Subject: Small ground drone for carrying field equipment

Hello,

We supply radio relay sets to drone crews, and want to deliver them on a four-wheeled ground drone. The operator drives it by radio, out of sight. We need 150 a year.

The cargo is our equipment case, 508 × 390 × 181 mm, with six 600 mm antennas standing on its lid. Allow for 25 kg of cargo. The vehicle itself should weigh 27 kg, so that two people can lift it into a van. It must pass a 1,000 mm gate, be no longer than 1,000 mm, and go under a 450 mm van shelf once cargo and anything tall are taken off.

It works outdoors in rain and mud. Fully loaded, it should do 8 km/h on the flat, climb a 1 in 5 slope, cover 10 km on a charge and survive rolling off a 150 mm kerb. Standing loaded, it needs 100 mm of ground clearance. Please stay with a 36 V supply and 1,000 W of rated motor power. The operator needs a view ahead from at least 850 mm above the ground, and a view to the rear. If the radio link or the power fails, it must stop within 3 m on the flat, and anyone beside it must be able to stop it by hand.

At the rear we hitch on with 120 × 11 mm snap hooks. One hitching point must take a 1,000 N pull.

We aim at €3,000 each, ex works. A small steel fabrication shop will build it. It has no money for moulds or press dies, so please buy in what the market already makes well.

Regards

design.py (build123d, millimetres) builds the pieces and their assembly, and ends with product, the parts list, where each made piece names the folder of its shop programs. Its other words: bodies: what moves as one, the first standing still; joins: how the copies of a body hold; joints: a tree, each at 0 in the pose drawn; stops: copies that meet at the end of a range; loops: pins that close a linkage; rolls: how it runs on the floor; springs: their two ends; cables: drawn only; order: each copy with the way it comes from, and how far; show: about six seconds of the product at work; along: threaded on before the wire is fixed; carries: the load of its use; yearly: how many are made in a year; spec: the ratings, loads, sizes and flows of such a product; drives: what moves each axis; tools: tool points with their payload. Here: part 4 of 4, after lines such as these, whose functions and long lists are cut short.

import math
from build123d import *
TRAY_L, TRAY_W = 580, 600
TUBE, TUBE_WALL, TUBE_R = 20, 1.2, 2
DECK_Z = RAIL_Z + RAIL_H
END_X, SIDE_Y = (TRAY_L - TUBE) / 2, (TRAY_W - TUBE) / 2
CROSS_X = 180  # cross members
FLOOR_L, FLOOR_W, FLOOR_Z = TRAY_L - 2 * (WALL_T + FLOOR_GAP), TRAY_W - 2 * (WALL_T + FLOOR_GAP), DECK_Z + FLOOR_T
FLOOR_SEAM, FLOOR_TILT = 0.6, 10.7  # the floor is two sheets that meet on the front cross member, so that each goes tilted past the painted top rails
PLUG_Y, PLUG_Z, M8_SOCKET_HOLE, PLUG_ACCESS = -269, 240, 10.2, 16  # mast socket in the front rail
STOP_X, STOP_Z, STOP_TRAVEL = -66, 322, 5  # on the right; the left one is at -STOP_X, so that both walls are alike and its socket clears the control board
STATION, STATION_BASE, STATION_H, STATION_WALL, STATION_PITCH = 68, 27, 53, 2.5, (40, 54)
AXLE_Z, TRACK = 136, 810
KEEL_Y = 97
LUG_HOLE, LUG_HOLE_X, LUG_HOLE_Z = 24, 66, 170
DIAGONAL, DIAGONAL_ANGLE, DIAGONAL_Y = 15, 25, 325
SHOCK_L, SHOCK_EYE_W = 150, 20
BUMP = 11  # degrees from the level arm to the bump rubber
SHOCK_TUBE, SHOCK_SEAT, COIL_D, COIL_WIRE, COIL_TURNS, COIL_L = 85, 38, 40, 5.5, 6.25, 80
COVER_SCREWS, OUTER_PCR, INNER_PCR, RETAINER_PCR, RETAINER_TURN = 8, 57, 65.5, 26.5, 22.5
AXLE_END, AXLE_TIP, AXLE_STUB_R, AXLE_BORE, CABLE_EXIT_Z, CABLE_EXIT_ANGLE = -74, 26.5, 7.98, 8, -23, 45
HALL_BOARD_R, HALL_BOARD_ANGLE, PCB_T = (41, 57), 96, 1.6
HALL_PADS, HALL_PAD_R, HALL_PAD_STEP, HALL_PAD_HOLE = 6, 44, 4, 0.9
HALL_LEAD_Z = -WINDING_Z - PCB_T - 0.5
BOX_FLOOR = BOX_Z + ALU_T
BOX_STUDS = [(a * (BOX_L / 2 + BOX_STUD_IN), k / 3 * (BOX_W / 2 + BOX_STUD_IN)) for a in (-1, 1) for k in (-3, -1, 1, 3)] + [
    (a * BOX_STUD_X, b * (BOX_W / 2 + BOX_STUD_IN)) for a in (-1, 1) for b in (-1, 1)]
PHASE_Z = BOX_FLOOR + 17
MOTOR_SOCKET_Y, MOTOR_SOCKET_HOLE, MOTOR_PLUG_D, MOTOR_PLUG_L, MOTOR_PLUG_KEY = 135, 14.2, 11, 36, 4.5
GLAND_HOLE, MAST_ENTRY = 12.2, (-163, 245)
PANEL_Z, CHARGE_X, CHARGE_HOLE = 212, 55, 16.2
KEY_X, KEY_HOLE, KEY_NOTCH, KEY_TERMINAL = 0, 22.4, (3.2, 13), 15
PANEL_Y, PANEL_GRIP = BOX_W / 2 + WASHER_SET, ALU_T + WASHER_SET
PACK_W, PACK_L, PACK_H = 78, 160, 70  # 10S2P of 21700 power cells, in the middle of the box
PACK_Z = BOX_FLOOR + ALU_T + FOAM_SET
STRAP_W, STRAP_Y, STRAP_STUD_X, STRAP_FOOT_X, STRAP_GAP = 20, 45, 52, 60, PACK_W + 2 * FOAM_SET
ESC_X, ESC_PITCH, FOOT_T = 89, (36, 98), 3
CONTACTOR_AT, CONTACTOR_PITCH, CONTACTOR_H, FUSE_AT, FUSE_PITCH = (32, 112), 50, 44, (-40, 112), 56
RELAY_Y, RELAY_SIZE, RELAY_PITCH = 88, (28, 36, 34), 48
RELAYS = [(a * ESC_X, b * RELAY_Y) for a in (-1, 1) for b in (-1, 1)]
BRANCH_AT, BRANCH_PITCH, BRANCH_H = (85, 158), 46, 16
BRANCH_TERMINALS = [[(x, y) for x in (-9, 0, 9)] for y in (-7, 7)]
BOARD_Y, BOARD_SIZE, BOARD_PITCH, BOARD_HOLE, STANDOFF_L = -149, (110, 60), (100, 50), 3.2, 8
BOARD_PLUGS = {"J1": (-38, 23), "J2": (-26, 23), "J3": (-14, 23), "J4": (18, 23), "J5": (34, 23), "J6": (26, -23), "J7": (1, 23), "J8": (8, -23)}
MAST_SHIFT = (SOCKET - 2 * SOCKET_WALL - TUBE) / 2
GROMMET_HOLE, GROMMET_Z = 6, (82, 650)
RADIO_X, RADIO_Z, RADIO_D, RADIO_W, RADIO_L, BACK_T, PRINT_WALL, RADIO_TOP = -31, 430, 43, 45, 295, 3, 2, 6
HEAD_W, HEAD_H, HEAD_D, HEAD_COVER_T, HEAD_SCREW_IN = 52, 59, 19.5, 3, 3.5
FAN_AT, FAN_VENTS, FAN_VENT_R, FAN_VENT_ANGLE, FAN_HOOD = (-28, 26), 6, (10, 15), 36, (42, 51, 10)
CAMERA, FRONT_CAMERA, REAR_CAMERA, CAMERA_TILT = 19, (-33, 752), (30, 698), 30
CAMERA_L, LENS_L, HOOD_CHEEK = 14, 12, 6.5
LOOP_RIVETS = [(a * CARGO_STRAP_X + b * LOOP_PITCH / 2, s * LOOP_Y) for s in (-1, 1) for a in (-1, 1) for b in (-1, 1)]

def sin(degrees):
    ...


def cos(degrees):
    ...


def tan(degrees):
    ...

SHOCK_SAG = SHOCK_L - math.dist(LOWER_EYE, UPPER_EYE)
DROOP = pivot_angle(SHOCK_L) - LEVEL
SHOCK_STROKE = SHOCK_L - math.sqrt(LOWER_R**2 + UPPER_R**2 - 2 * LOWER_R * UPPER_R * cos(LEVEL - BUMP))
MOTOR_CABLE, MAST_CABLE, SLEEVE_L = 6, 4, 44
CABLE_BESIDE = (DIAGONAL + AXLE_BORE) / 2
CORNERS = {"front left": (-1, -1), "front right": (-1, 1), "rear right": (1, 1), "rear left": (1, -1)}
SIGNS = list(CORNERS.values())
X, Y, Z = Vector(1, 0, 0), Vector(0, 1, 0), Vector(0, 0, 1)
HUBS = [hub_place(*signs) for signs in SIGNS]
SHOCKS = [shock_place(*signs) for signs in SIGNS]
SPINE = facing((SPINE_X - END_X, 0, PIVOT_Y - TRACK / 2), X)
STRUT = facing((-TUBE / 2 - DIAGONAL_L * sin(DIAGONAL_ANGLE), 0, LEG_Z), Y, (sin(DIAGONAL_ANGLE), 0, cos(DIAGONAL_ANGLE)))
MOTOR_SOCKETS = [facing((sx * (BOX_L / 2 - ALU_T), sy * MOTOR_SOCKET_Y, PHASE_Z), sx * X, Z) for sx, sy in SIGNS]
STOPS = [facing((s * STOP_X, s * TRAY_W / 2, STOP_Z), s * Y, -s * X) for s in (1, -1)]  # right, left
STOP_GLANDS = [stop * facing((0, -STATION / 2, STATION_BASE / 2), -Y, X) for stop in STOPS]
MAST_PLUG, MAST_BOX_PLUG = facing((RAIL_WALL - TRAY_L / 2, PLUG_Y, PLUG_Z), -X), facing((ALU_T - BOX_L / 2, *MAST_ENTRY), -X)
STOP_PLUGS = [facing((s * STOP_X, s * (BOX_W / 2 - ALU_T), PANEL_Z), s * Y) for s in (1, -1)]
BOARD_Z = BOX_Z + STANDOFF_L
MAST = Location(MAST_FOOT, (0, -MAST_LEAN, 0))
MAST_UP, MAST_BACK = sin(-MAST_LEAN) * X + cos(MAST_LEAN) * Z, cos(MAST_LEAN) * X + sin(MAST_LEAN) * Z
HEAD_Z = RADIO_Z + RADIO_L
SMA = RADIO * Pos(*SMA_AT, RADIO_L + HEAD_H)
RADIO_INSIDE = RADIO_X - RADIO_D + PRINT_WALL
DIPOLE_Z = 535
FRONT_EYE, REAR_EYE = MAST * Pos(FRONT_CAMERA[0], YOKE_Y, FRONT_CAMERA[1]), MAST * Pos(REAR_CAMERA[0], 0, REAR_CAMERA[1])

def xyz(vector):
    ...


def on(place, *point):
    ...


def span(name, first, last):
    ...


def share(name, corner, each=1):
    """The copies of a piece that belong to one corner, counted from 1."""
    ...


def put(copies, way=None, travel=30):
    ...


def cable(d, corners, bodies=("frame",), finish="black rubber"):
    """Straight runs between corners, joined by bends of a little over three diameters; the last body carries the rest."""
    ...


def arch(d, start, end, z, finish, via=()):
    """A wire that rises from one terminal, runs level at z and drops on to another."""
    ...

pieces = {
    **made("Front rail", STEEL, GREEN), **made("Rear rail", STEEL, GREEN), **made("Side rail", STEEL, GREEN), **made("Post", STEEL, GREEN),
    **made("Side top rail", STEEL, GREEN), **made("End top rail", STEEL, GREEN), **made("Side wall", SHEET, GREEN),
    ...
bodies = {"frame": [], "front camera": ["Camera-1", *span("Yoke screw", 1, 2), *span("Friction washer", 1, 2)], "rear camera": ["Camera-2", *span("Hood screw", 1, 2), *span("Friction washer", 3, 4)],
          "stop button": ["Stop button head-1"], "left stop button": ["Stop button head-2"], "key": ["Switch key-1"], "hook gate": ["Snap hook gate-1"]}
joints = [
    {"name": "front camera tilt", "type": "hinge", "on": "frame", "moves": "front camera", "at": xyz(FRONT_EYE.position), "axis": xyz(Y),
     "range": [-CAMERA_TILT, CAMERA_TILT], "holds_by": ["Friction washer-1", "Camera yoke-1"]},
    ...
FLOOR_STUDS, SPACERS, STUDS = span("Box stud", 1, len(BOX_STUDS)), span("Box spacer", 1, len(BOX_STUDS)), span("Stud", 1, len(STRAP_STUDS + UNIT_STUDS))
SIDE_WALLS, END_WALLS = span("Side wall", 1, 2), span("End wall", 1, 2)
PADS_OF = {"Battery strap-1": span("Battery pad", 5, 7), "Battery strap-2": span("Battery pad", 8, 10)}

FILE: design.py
joins = [
    *[[end, side, "weld"] for end in ("Front rail-1", "Rear rail-1") for side in span("Side rail", 1, 2)],
    *[[cross, side, "weld"] for cross in span("Cross member", 1, 2) for side in span("Side rail", 1, 2)],
    *[[wall, rail, "weld"] for wall, rail in zip(SIDE_WALLS + END_WALLS, span("Side rail", 1, 2) + ["Front rail-1", "Rear rail-1"])],
    *[[wall, rail, "weld"] for wall, rail in zip(SIDE_WALLS + END_WALLS, span("Side top rail", 1, 2) + span("End top rail", 1, 2))],
    ["Tow lug-1", "End upright-4", "weld"], ["Tow lug-2", "End upright-3", "weld"], *[[lug, "Pivot plate-2", "weld"] for lug in span("Tow lug", 1, 2)],
    ["Snap hook-1", "Tow lug-1", "linked"], ["Mast stirrup-1", "Front rail-1", "weld"], ["Mast socket-1", "Mast stirrup-1", "weld"],
    ["Weld nut-1", "Mast socket-1", "weld"], ["Mast cap-1", "Mast-1", "weld"], ["Side nut-1", "Mast stirrup-1", "weld"], ["Case base-1", "Floor-1", "rests"],
    *[[f"Cargo strap-{k}", copy, "tie"] for k in (1, 2) for copy in share("Strap loop", k, 2)],
    *[[stud, "Floor-1", "press"] for stud in FLOOR_STUDS], *[[copy, "Belly box-1", "press"] for copy in SPACERS + STUDS + span("Standoff", 1, 4)],
    ["Mast gusset-1", "Front rail-1", "weld"], ["Mast gusset-1", "Mast socket-1", "weld"], ["Cable clip-1", "Cross member-1", "glue"],
    *[[pad, "Battery cradle-1", "glue"] for pad in span("Battery pad", 1, 4)], *[[pad, strap, "glue"] for strap, pads in PADS_OF.items() for pad in pads],
    *[[copy, "Belly box-1", "glue"] for copy in ["Box gasket-1", *span("Corner seal", 1, 4)]],
    # The painted floor lies on the painted frame in a bed of adhesive sealant, which keeps aluminium and steel apart
    *[["Floor-1", tube, "glue"] for tube in ["Rear rail-1", *span("Side rail", 1, 2), *span("Cross member", 1, 2)]],
    *[["Front floor-1", tube, "glue"] for tube in ["Front rail-1", *span("Side rail", 1, 2), "Cross member-1"]],
    ["Radio gasket-1", "Radio housing-1", "glue"], ["Cable seal-1", "Radio back-1", "glue"], ["Cable seal-2", "Radio housing-1", "glue"],
    *[[pin, "Case lid-1", "press"] for pin in span("Case pin", 1, 2)], ["Receiver-1", "Radio housing-1", "glue"], ["Dipole-1", "Radio housing-1", "glue"],
    *[[screw, f"Camera-{n}", "glue"] for n, name in enumerate(("Yoke screw", "Hood screw"), 1) for screw in span(name, 1, 2)]]  # thread-locking compound
loops, springs, stops, drives, cables, corner_steps, wheel_steps = [], [], [], [], [], [], []

for n, (corner, (sx, sy)) in enumerate(CORNERS.items(), 1):
    hub, shock, out, end = HUBS[n - 1], SHOCKS[n - 1], sy * Y, sx * X
    arm, wheel, can, rod = [f"{corner} {part}" for part in ("arm", "wheel", "shock", "shock rod")]
    one = lambda name: f"{name}-{n}"
    two = lambda name: share(name, n, 2)
    lower = lambda name: f"{name}-{n + 4}"
    end_rail, fore_aft, side = "Front rail-1" if sx < 0 else "Rear rail-1", 1 + (sx > 0), 1 + (sy > 0)
    stator = [*map(one, ("Axle", "Key", "Stator carrier", "Stator core", "Stator winding", "Hall board", "Circlip", "Stator circlip", "Cable bush", "Exit bush")),
              *two("Bearing inner ring"), *share("Hall sensor", n, 3)]
    bodies[arm] = [*map(one, ("Arm leg", "Arm spine", "Arm diagonal", "Axle block", "Torque plate", "Cable sleeve", "Clevis")), *map(lower, ("Shock bolt", "Shock nut")),
                   *two("Pivot boss"), *two("Pivot bush"), *two("Cable tie"), *share("Torque screw", n, 4), *stator]
    bodies[wheel] = [*map(one, ("Rim", "Rotor ring", "Rotor magnets", "Outer cover", "Inner cover", "Shaft seal", "Bearing retainer", "Tyre", "Valve", "Valve nut")),
                     *two("Bearing outer ring"), *share("Retainer screw", n, 4), *share("Cover screw", n, 2 * COVER_SCREWS)]
    bodies[can], bodies[rod] = [one("Shock body"), one("Shock spring")], [one("Shock rod")]
    joints += [
        {"name": arm, "type": "hinge", "on": "frame", "moves": arm, "at": xyz(on(hub * SPINE, 0, 0, 0)), "axis": xyz(sy * X), "range": [-DROOP, BUMP], "holds_by": "load"},
        {"name": wheel, "type": "hinge", "on": arm, "moves": wheel, "at": xyz(hub.position), "axis": xyz(-Y)},
        {"name": f"{can} eye", "type": "hinge", "on": "frame", "moves": can, "at": xyz(shock.position), "axis": xyz(sy * X), "range": [-3, 12]},
        {"name": f"{can} stroke", "type": "slide", "on": can, "moves": rod, "at": xyz(shock.position), "axis": xyz(on(shock, 0, 0, 1) - shock.position),
         "range": [SHOCK_SAG - SHOCK_STROKE, SHOCK_SAG]}]
    loops.append({"between": [arm, rod], "at": xyz(on(shock, 0, 0, SHOCK_L - SHOCK_SAG)), "axis": xyz(X)})
    springs.append({"copy": one("Shock spring"), "from": [can, xyz(on(shock, 0, 0, SHOCK_SEAT))], "to": [rod, xyz(on(shock, 0, 0, SHOCK_SEAT + COIL_L - SHOCK_SAG))]})
    stops += [{"joint": arm, "at": angle, "between": [one("Shock rod"), one("Shock body")]} for angle in (-DROOP, BUMP)]
    drives.append({"joint": wheel, "by": [one("Stator core"), one("Rotor magnets")], "rated": 6, "peak": 12, "speed": 1056, "brake": False})  # without supply its relay shorts it
    joins += [
        [one("End upright"), end_rail, "weld"], [one("Middle upright"), f"Cross member-{fore_aft}", "weld"],
        [one("Keel tube"), one("End upright"), "weld"], [one("Keel tube"), one("Middle upright"), "weld"],
        *[[f"{plate}-{fore_aft}", one("Keel tube"), "weld"] for plate in ("Pivot plate", "Inner pivot plate")], [one("Upper clevis"), end_rail, "weld"], [one("Upper clevis"), one("End upright"), "weld"],
        [one("Post"), end_rail, "weld"], [one("Post"), f"Side rail-{side}", "weld"], [one("Post plug"), one("Post"), "press"],
        *[[copy, one("Post"), "weld"] for copy in (SIDE_WALLS[side - 1], END_WALLS[fore_aft - 1], f"Side top rail-{side}", f"End top rail-{fore_aft}")],
        [one("Arm leg"), one("Arm spine"), "weld"], [one("Arm diagonal"), one("Arm spine"), "weld"], [one("Arm diagonal"), one("Arm leg"), "weld"],
        [one("Axle block"), one("Arm leg"), "weld"], [one("Axle block"), one("Arm diagonal"), "weld"], [one("Clevis"), one("Arm leg"), "weld"], [one("Clevis"), one("Axle block"), "weld"],
        *[[boss, one("Arm spine"), "weld"] for boss in two("Pivot boss")], *[[bush, boss, "press"] for bush, boss in zip(two("Pivot bush"), two("Pivot boss"))],
        *[[tie, one("Arm diagonal"), "tie"] for tie in two("Cable tie")], [two("Cable tie")[1], one("Cable sleeve"), "tie"], [one("Motor plug"), one("Motor socket"), "press"]]
    wall_socket, relay_out = MOTOR_SOCKETS[n - 1], sx * (ESC_X - 5)
    cables += [
        cable(MOTOR_CABLE, [on(hub, 26, 0, -8.5), on(hub, 14, 0, -8.5), on(hub, -0.6, 0, CABLE_EXIT_Z + 0.3),
                            on(hub, 0, 0, DIAGONAL_Y - TRACK / 2 + TUBE / 2 / tan(DIAGONAL_ANGLE) - CABLE_BESIDE / sin(DIAGONAL_ANGLE)),
                            on(hub * STRUT, 31, CABLE_BESIDE, 0), (sx * (CROSS_X + 15), sy * MOTOR_SOCKET_Y, PHASE_Z), on(wall_socket, 0, 0, MOTOR_PLUG_L)], [arm] * 5 + ["frame"]),
        cable(1, [on(hub, 23, 0, -11), on(hub, 23, 0, HALL_LEAD_Z), on(hub, HALL_PAD_R, 0, HALL_LEAD_Z)], [arm], "grey plastic"),  # six signal cores leave the sheath as one
        cable(MOTOR_CABLE, [on(wall_socket, 0, 0, -11), (relay_out, sy * MOTOR_SOCKET_Y, PHASE_Z), (relay_out, sy * (RELAY_Y + RELAY_SIZE[1] / 2), PHASE_Z)]),
        cable(MOTOR_CABLE, [(sx * ESC_X, sy * y, PHASE_Z) for y in (RELAY_Y - RELAY_SIZE[1] / 2, 49)])]
    corner_steps += [
        put([one("Shock body"), one("Shock rod"), one("Shock spring")], -Z, 110), put(one("Shock bolt"), end, 40), put(one("Shock nut"), -end, 12),
        {"group": arm, "steps": [
            put(one("Arm spine")), put(one("Arm leg"), out), put(one("Axle block"), out), put(one("Arm diagonal"), out - end), put(one("Clevis"), Z),
            *[put(two(name)[k], way, 15) for name in ("Pivot boss", "Pivot bush") for k, way in enumerate((end, -end))]]},
        put(f"@{arm}", -Z, 70), put(one("Pivot pin"), end, 155), put(one("Pivot screw"), end, 20), put(one("Pivot nut"), -end, 20),
        put(lower("Shock bolt"), end, 40), put(lower("Shock nut"), -end, 12)]
    wheel_steps += [  # the lead goes first, plug and all, through the block and out by the leg's slot
        put(stator + bodies[wheel], out, 50), put(one("Torque plate"), end, 20), put(share("Torque screw", n, 4), end, 20),
        put(one("Cable sleeve"), -sin(DIAGONAL_ANGLE) * end - cos(DIAGONAL_ANGLE) * out, 45), {"put": two("Cable tie"), "in_place": "tied"}]

# Supply rails
#   36 V, 48 A at most (each controller limits its battery current to 24 A): 50 A pack, 50 A fuse, 80 A contactor, both motor controllers, in 6 mm2 wire.
#   36 V, 0.8 A: 2 A branch fuse, key switch, control board J1. J2 precharges the controllers through a transistor, a 100 ohm PTC and another 2 A branch fuse.
#   41 V, 2 A: charge socket, 3 A branch fuse, the pack. Charger and braking current share the BMS's one port; the 41 V charger leaves a tenth of the pack, 36 Wh, for braking.
#   12 V, 1.9 A, made on the board: the stop loop (J7 and J8, the two buttons in series) and behind it the coils of contactor and brake relays (J3); transmitter, fan and cameras through a resettable fuse, J6 and the mast cable.
#   5 V, 0.1 A, made on the board: the receiver through J6 and the mast cable. 3.3 V, 10 mA: the board's processor and the enable line.
# Each motor: three phases (20 A peak), Hall signals and thermistor in one lead, plugged into the box; the phases pass a brake relay to one channel of the axle's controller (J4, J5).
#   That channel reads the thermistor: it cuts the current back from 100 C in the winding, and off at 115 C.
# A brake relay at rest takes two phases off the controller and shorts them to the third. So the motors brake without any supply: when the stop is struck, the key is off,
#   a fuse or the BMS opens, the link is lost, or the bus passes 42 V. Loaded, the cart then stops from 9 km/h in about a metre; on a slope it creeps, and is parked across it or chocked.
# The stops' first contacts feed the coils and the precharge transistor's gate, so that nothing reaches the bus; their second are the enable line of both controllers and an input of the
#   processor, which arms again only after both buttons are released and the sticks are centred and armed anew.
# The mast cable's 12 V and camera-select cores run on past the receiver to the transmitter
RED, DARK, WIRE = "red rubber", "black rubber", "grey plastic"
PACK_END, PACK_SOCKET_Z = PACK_L / 2 + 7, PACK_Z + PACK_H - 17
FUSE_IN, FUSE_OUT = [(FUSE_AT[0] + s * 15, FUSE_AT[1], BOX_FLOOR + 21) for s in (1, -1)]
CONTACT_IN, CONTACT_OUT = [(CONTACTOR_AT[0] + s * 9, CONTACTOR_AT[1], BOX_FLOOR + CONTACTOR_H + 6) for s in (-1, 1)]
COIL = [(CONTACTOR_AT[0] + x, CONTACTOR_AT[1] + 12, BOX_FLOOR + CONTACTOR_H) for x in (-3, 3)]
RELAY_COILS = [[(x + math.copysign(out, x), y, BOX_FLOOR + RELAY_SIZE[2]) for x, y in RELAYS] for out in (11, 3)]
ESC_PLUS, ESC_MINUS, ESC_SIGNAL = [[(s * (ESC_X + x), y, BOX_FLOOR + 32) for s in (-1, 1)] for x, y in ((-4.5, 25), (4.5, 25), (0, -36))]
PLUGS = {name: (x, BOARD_Y + y, BOARD_Z + PCB_T + 7) for name, (x, y) in BOARD_PLUGS.items()}
KEY_BACK, CHARGE_BACK = PANEL_Y - 45, PANEL_Y - 19
KEY_IN, KEY_OUT = PANEL_Z + KEY_TERMINAL, PANEL_Z - KEY_TERMINAL

BRANCH_IN, BRANCH_OUT = [[(BRANCH_AT[0] + x, BRANCH_AT[1] + y, BOX_FLOOR + BRANCH_H) for x, y in row] for row in BRANCH_TERMINALS]  # charge, precharge, key
LANE_X = (STRAP_GAP / 2 + ESC_X - 25) / 2
VTX_X, VTX_Z = RADIO_X + FAN_AT[0], HEAD_Z + FAN_AT[1]
cables += [
    cable(4.5, [(FUSE_IN[0], PACK_END, PACK_SOCKET_Z), (*FUSE_IN[:2], PACK_SOCKET_Z), FUSE_IN], finish=RED),
    arch(4.5, FUSE_OUT, CONTACT_IN, 250, RED), arch(4.5, CONTACT_OUT, ESC_PLUS[0], 256, RED), arch(4.5, CONTACT_OUT, ESC_PLUS[1], 242, RED),
    cable(4.5, [(-18, PACK_END, PACK_SOCKET_Z), (-18, PACK_END + 15, PACK_SOCKET_Z), (-18, PACK_END + 15, 262), (*ESC_MINUS[0][:2], 262), ESC_MINUS[0]]),
    arch(4.5, ESC_MINUS[0], ESC_MINUS[1], 262, DARK, [(0, 5)]),
    cable(2, [(19, PACK_END, PACK_SOCKET_Z), (19, PACK_END + 13, PACK_SOCKET_Z), (CHARGE_X - 2, PACK_END + 18, PACK_SOCKET_Z), (CHARGE_X - 2, CHARGE_BACK - 20, PANEL_Z),
              (CHARGE_X - 2, CHARGE_BACK, PANEL_Z)]),
    cable(2, [(25, PACK_END, PACK_SOCKET_Z), (25, PACK_END + 8, PACK_SOCKET_Z), (CHARGE_X + 3, PACK_END + 12, PACK_SOCKET_Z), (*BRANCH_IN[0][:2], PACK_SOCKET_Z), BRANCH_IN[0]], finish=RED),
    cable(2, [BRANCH_OUT[0], (*BRANCH_OUT[0][:2], PANEL_Z), (CHARGE_X + 2, CHARGE_BACK - 12, PANEL_Z), (CHARGE_X + 2, CHARGE_BACK, PANEL_Z)], finish=RED),
    arch(3, CONTACT_OUT, BRANCH_IN[1], 238, RED), arch(1.6, BRANCH_OUT[1], PLUGS["J2"], 223, RED, [(LANE_X, PACK_END), (LANE_X, BOARD_Y + 32)]),
    arch(3, FUSE_OUT, BRANCH_IN[2], 244, RED),
    cable(1.6, [BRANCH_OUT[2], (*BRANCH_OUT[2][:2], KEY_IN), (KEY_X + 16, KEY_BACK - 8, KEY_IN), (KEY_X, KEY_BACK - 8, KEY_IN), (KEY_X, KEY_BACK, KEY_IN)], finish=RED),
    cable(1.6, [(KEY_X, KEY_BACK, KEY_OUT), (KEY_X, KEY_BACK - 8, KEY_OUT), (KEY_X - 12, KEY_BACK - 8, PANEL_Z + 5), (FUSE_AT[0], KEY_BACK - 16, PANEL_Z + 5),
                (-LANE_X, PACK_END, PANEL_Z + 5), (-LANE_X, BOARD_Y + 30, PANEL_Z + 5), (*PLUGS["J1"][:2], PANEL_Z + 5), PLUGS["J1"]], finish=RED),
    arch(1.6, ESC_MINUS[0], PLUGS["J1"], 224, DARK, [(-LANE_X - 6, BOARD_Y + 36)]),
    cable(3, [PLUGS["J7"], (*PLUGS["J7"][:2], PANEL_Z), (-LANE_X, BOARD_Y + 40, PANEL_Z), (-LANE_X, PACK_END, PANEL_Z), (STOP_X, FUSE_AT[1] + 25, PANEL_Z),
              on(STOP_PLUGS[0], 0, 0, -9)], finish=WIRE),
    cable(3, [PLUGS["J8"], (*PLUGS["J8"][:2], PANEL_Z), (-STOP_X, BOARD_Y, PANEL_Z), on(STOP_PLUGS[1], 0, 0, -9)], finish=WIRE),
    *[cable(MAST_CABLE, [on(plug, 0, 0, 37), (*xyz(way_in.position)[:2], PANEL_Z), on(stop, 0, -18, STATION_BASE / 2)])
      for plug, way_in, stop in zip(STOP_PLUGS, STOP_GLANDS, STOPS)],
    *[arch(1.6, start, end, z, finish, via) for finish, z, pin, (a, b, c, d) in zip((RED, DARK), (232, 228), COIL, RELAY_COILS)  # both leads of the five coils, side by side
      for start, end, via in ((PLUGS["J3"], a, ()), (a, b, [(-ESC_X - 18, 25)]), (b, pin, ()), (pin, d, ()), (d, c, [(ESC_X + 18, 25)]))],
    arch(3, ESC_SIGNAL[0], PLUGS["J4"], 240, WIRE, [(-LANE_X - 10, BOARD_Y + 25)]), arch(3, ESC_SIGNAL[1], PLUGS["J5"], 222, WIRE, [(LANE_X + 12, BOARD_Y + 30)]),
    cable(MAST_CABLE, [PLUGS["J6"], (*PLUGS["J6"][:2], MAST_ENTRY[1]), (-ESC_X, *MAST_ENTRY), on(MAST_BOX_PLUG, 0, 0, -9)]),
    cable(MAST_CABLE, [on(MAST_BOX_PLUG, 0, 0, 37), (-CROSS_X, *MAST_ENTRY), (-CROSS_X, PLUG_Y, MAST_ENTRY[1]), (-END_X + 40, PLUG_Y, PLUG_Z), on(MAST_PLUG, 0, 0, -9)]),
    cable(MAST_CABLE, [on(MAST_PLUG, 0, 0, 37), on(MAST_PLUG, 0, 0, 58), on(MAST, -30, -32, 56), on(MAST, MAST_SHIFT, -30, GROMMET_Z[0]), on(MAST, MAST_SHIFT, 6, GROMMET_Z[0]),
              on(MAST, MAST_SHIFT, 6, GROMMET_Z[0] + 40), on(MAST, 6.5, 0, GROMMET_Z[1] - 40), on(MAST, 6.5, 0, GROMMET_Z[1]), on(MAST, RADIO_INSIDE + 7, 0, GROMMET_Z[1])]),
    cable(1.2, [on(MAST, RADIO_INSIDE + 2.5, 0, z) for z in (GROMMET_Z[1] - 18, DIPOLE_Z + 5)]),
    cable(MAST_CABLE, [on(MAST, RADIO_INSIDE + 3.5, 0, GROMMET_Z[1] + 18), on(MAST, RADIO_INSIDE + 3.5, 0, GROMMET_Z[1] + 30), on(MAST, VTX_X, -HEAD_D / 2, HEAD_Z - 20), on(MAST, VTX_X, -HEAD_D / 2, VTX_Z - 17)]),
    cable(1.8, [on(SMA, 0, 0, -7), on(SMA, 0, 0, FAN_AT[1] + 17 - HEAD_H)]),
    cable(2, [on(MAST, VTX_X + 12, -8, VTX_Z + 9), on(MAST, -7, -8, VTX_Z + 9), on(FRONT_EYE, 26, 0, 0), on(FRONT_EYE, CAMERA_L / 2, 0, 0)], ["frame"] * 3 + ["front camera"]),
    cable(3, [on(MAST, VTX_X + 12, -12, VTX_Z + 2), on(MAST, -21, -12, VTX_Z + 2), on(MAST, -14, -28, HEAD_Z), on(MAST, -7, -28, 662), on(REAR_EYE, -3, 0, -34),
              on(REAR_EYE, -3, 0, -CAMERA / 2)], ["frame"] * 5 + ["rear camera"])]

SHELL_SCREWS = span("Shell screw", 1, 14)
FLOOR_TURN = {"at": [0, -FLOOR_W / 2, DECK_Z], "axis": xyz(X), "angle": FLOOR_TILT}
FLOOR_OUT = [[0, 0, 25], [0, 13, 0], [0, 0, 135]]
order = [
    put("Front rail-1"), put("Side rail-1", -Y), put("Side rail-2", Y), put("Rear rail-1", X), put(span("Cross member", 1, 2), Z),
    put(span("End upright", 1, 4) + span("Middle upright", 1, 4), -Z), put(span("Keel tube", 1, 4), -Z), put(span("Pivot plate", 1, 2) + span("Inner pivot plate", 1, 2), -Z),
    put(span("Tow lug", 1, 2), X), put(span("Upper clevis", 1, 4), -Z, 110), put(span("Post", 1, 4), Z),
    put("Mast stirrup-1", -X), put("Mast gusset-1", -X), put("Mast socket-1", MAST_UP, 40), put("Weld nut-1", -MAST_BACK, 10), put("Side nut-1", Y, 10),
    put(span("Side top rail", 1, 2) + span("End top rail", 1, 2), Z, 20), put(SIDE_WALLS, Z, 135), put(END_WALLS, Z, 135),  # the frame is now welded, and is painted
    {"group": "floor", "steps": [put("Floor-1"), put(FLOOR_STUDS, Z, 20)]},
    {"put": ["@floor"], "turn": FLOOR_TURN, "path": [[-30, 0, 0], *FLOOR_OUT]}, {"put": ["Front floor-1"], "turn": FLOOR_TURN, "path": [[0, 0, 2], [30, 0, 0], *FLOOR_OUT]},
    put(span("Rivet", 1, 12), Z, 12),    *[{"put": [f"Strap loop-{k}", f"Strap loop-{k + 2}"], "path": [[0, 0, 5], [0, way, 0], [0, 0, 135]]} for k, way in ((1, 20), (2, -20))],  # in past the top rails
    put(span("Loop rivet", 1, len(LOOP_RIVETS)), Z, 12), put(span("Post plug", 1, 4), Z, 20),
    put("Mast connector-1", X), put("Connector nut-1", -X, 12), put("Rail grommet-1", X, 8), put("Cable clip-1", -Z, 10),
    *[step for n, (s, nut) in enumerate(((1, 1), (-1, 3)), 1) for step in (
        {"group": f"stop box {n}", "steps": [put(f"Stop box base-{n}"), put(f"Gland-{n}", -Z, 12), put(f"Gland nut-{nut}", Z, 10)]},
        put(f"@stop box {n}", s * Y), {"put": share("Stop screw", n, 4), "path": [[0, -20 * s, 0], [0, 0, 135]]}, put(share("Stop nut", n, 4), s * Y, 30),
        put([f"Stop box lid-{n}", f"Stop button body-{n}", f"Stop button head-{n}", f"Stop button contacts-{n}"], s * Y, 25))], *corner_steps, *wheel_steps,
    # The sealer comes from a cartridge; it is also brushed over the heads of studs and standoffs under the box, where it isn't drawn
    {"group": "belly box", "steps": [
        put("Belly box-1"), put(SPACERS + STUDS + span("Standoff", 1, 4), -Z, 15), {"put": span("Corner seal", 1, 4), "in_place": "poured"}, put("Box gasket-1", Z, 10), put("Fuse block-1", Z, 100),
        put([*span("Motor socket", 1, 2), "Mast connector-2"], X, 15), put([*span("Motor socket nut", 1, 2), "Connector nut-2"], -X, 12),
        put(span("Motor socket", 3, 4), -X, 15), put([*span("Motor socket nut", 3, 4), "Breather-1"], X, 12), put("Gland nut-2", -X, 10),
        put("Stop connector-1", -Y, 12), put(["Connector nut-3", "Panel seal-1", "Key switch seal-1"], Y, 10),
        put("Stop connector-2", Y, 12), put("Connector nut-4", -Y, 10),
        put(["Key switch-1", "Switch key-1"], Y, 20), put("Key switch nut-1", -Y, 20), put("Key switch contacts-1", -Y, 10),
        put("Charge socket-1", Y, 22), put("Charge socket nut-1", -Y, 22), put("Charge cap-1", Y, 10),
        put("Battery cradle-1", Z, 100), put(span("Battery pad", 1, 2), Z, 100), put("Battery pad-3", Y, 10), put("Battery pad-4", -Y, 10), put("Battery-1", Z, 100),
        *[step for n, (strap, pads) in enumerate(PADS_OF.items(), 1) for step in (
            {"group": f"strap {n}", "steps": [put(strap), put(pads[0], -Z, 80), put(pads[1], X, 3), put(pads[2], -X, 3)]}, put(f"@strap {n}", Z, 100))],
        put([*span("Motor controller", 1, 2), *span("Brake relay", 1, 4), "Contactor-1", "Fuse holder-1", "Control board-1"], Z, 100),
        put(span("Stud nut", 1, len(STUDS)) + span("Board screw", 1, 4), Z, 100)]},
    put("@belly box", -Z, 145), put(span("Box nut", 1, len(BOX_STUDS)), -Z, 15),
    *[{"put": [f"Motor plug-{n}"], "path": [[12 * sx, 0, 0], [0, 65 * sy, 0], [0, 0, -100]]} for n, (sx, sy) in enumerate(SIGNS, 1)],
    {"put": ["Mast plug-2"], "path": [[-8, 0, 0], [0, 0, -150]]}, {"put": ["Stop plug-1"], "path": [[0, 8, 0], [0, 0, -120]]},
    {"put": ["Stop plug-2"], "path": [[0, -8, 0], [0, 0, -120]]},
    {"group": "front camera", "steps": [put("Camera yoke-1"), put("Camera-1", -MAST_BACK, 35),
                                        put("Friction washer-1", -Y, 5), put("Yoke screw-1", -Y, 10), put("Friction washer-2", Y, 5), put("Yoke screw-2", Y, 10)]},
    {"group": "radio", "steps": [
        put("Radio housing-1"), put(["Receiver-1", "Dipole-1"], MAST_BACK, 45), put("Radio gasket-1", MAST_BACK, 10), {"put": ["Cable seal-2"], "in_place": "poured"},
        put("SMA socket-1", -MAST_UP, 12), put("SMA nut-1", MAST_UP, 12),
        put(["Video transmitter-1", "Fan-1"], -Y, 25), put(span("Transmitter screw", 1, 4), -Y, 25), put("Head cover-1", -Y, 15), put(SHELL_SCREWS[6:10], -Y, 15),
        put("@front camera", MAST_UP, 70), put(SHELL_SCREWS[10:12], MAST_UP, 70)]},
    {"group": "mast", "steps": [
        put("Mast-1"), put("Mast cap-1", MAST_UP, 10), put("Mast grommet-1", -Y, 8), put("Mast grommet-2", -MAST_BACK, 8), put("Radio back-1", -MAST_BACK),
        put(span("Radio screw", 1, 2), -MAST_BACK, 35), {"put": ["Cable seal-1"], "in_place": "poured"}, put("@radio", -MAST_BACK, 50), put(SHELL_SCREWS[:6], MAST_BACK, 15),
        put("Camera hood-1", MAST_BACK, 30), put(SHELL_SCREWS[12:], MAST_BACK, 40), put("Camera-2", MAST_BACK, 25),
        put("Friction washer-3", -Y, 10), put("Hood screw-1", -Y, 20), put("Friction washer-4", Y, 10), put("Hood screw-2", Y, 20), put(["Whip plug-1", "Whip-1"], MAST_UP, 10)]},
    put("@mast", MAST_UP, 70), put(["Knob-1", "Knob stem-1"], -MAST_BACK, 32), put("Side screw-1", Y, 32), put("Mast plug-1", -X, 15),
    {"put": ["Snap hook-1", "Snap hook gate-1"], "in_place": "opened"},
    put(["Case base-1", "Case lid-1", "Case handle-1", *span("Case latch", 1, 2), *span("Case pin", 1, 2), "Case knob-1", *span("Case rivet", 1, 2), *span("Rod socket", 1, 6)], Z, 135),
    {"put": span("Cargo strap", 1, 2), "in_place": "tied"}, put(span("Rod antenna", 1, 6), Z, 15)]

PAYLOAD_KG = 25
product = {
    "name": "Four-wheeled ground drone carrier",
    "yearly": 150,
    "pieces": pieces, "bodies": bodies, "joins": joins, "joints": joints, "stops": stops, "loops": loops, "springs": springs, "drives": drives,
    "rolls": {"along": xyz(-X), "wheels": [[f"{corner} wheel", f"Tyre-{n}"] for n, corner in enumerate(CORNERS, 1)]},
    "tools": [{"on": "Floor-1", "at": [0, 0, FLOOR_Z], "payload_kg": PAYLOAD_KG}],
    "carries": [{"on": ["Floor-1"], "newtons": 250}],
    "cables": cables, "order": order,
    "show": [
        {"move": {"front camera tilt": -20, "rear camera tilt": 20}, "seconds": 0.8},
        {"move": {"roll": 600}, "seconds": 1.8},
        {"move": {"front left arm": 9, "front right arm": 9, "roll": 750}, "seconds": 0.6},
        {"move": {"front left arm": 0, "front right arm": 0, "rear left arm": 9, "rear right arm": 9, "roll": 900}, "seconds": 0.6},
        {"move": {"rear left arm": 0, "rear right arm": 0, "front camera tilt": 15, "rear camera tilt": -15}, "seconds": 0.5},
        {"move": {"roll": 0}, "seconds": 1.8}],
    "spec": {"grams": 27000, "volts": 36, "watts": 1000,
             "loads": [{"on": "Tow lug-1", "newtons": 1000, "way": [1, 0, 0], "at": [TRAY_L / 2 + LUG_HOLE_X, -KEEL_Y, LUG_HOLE_Z]}]},
}
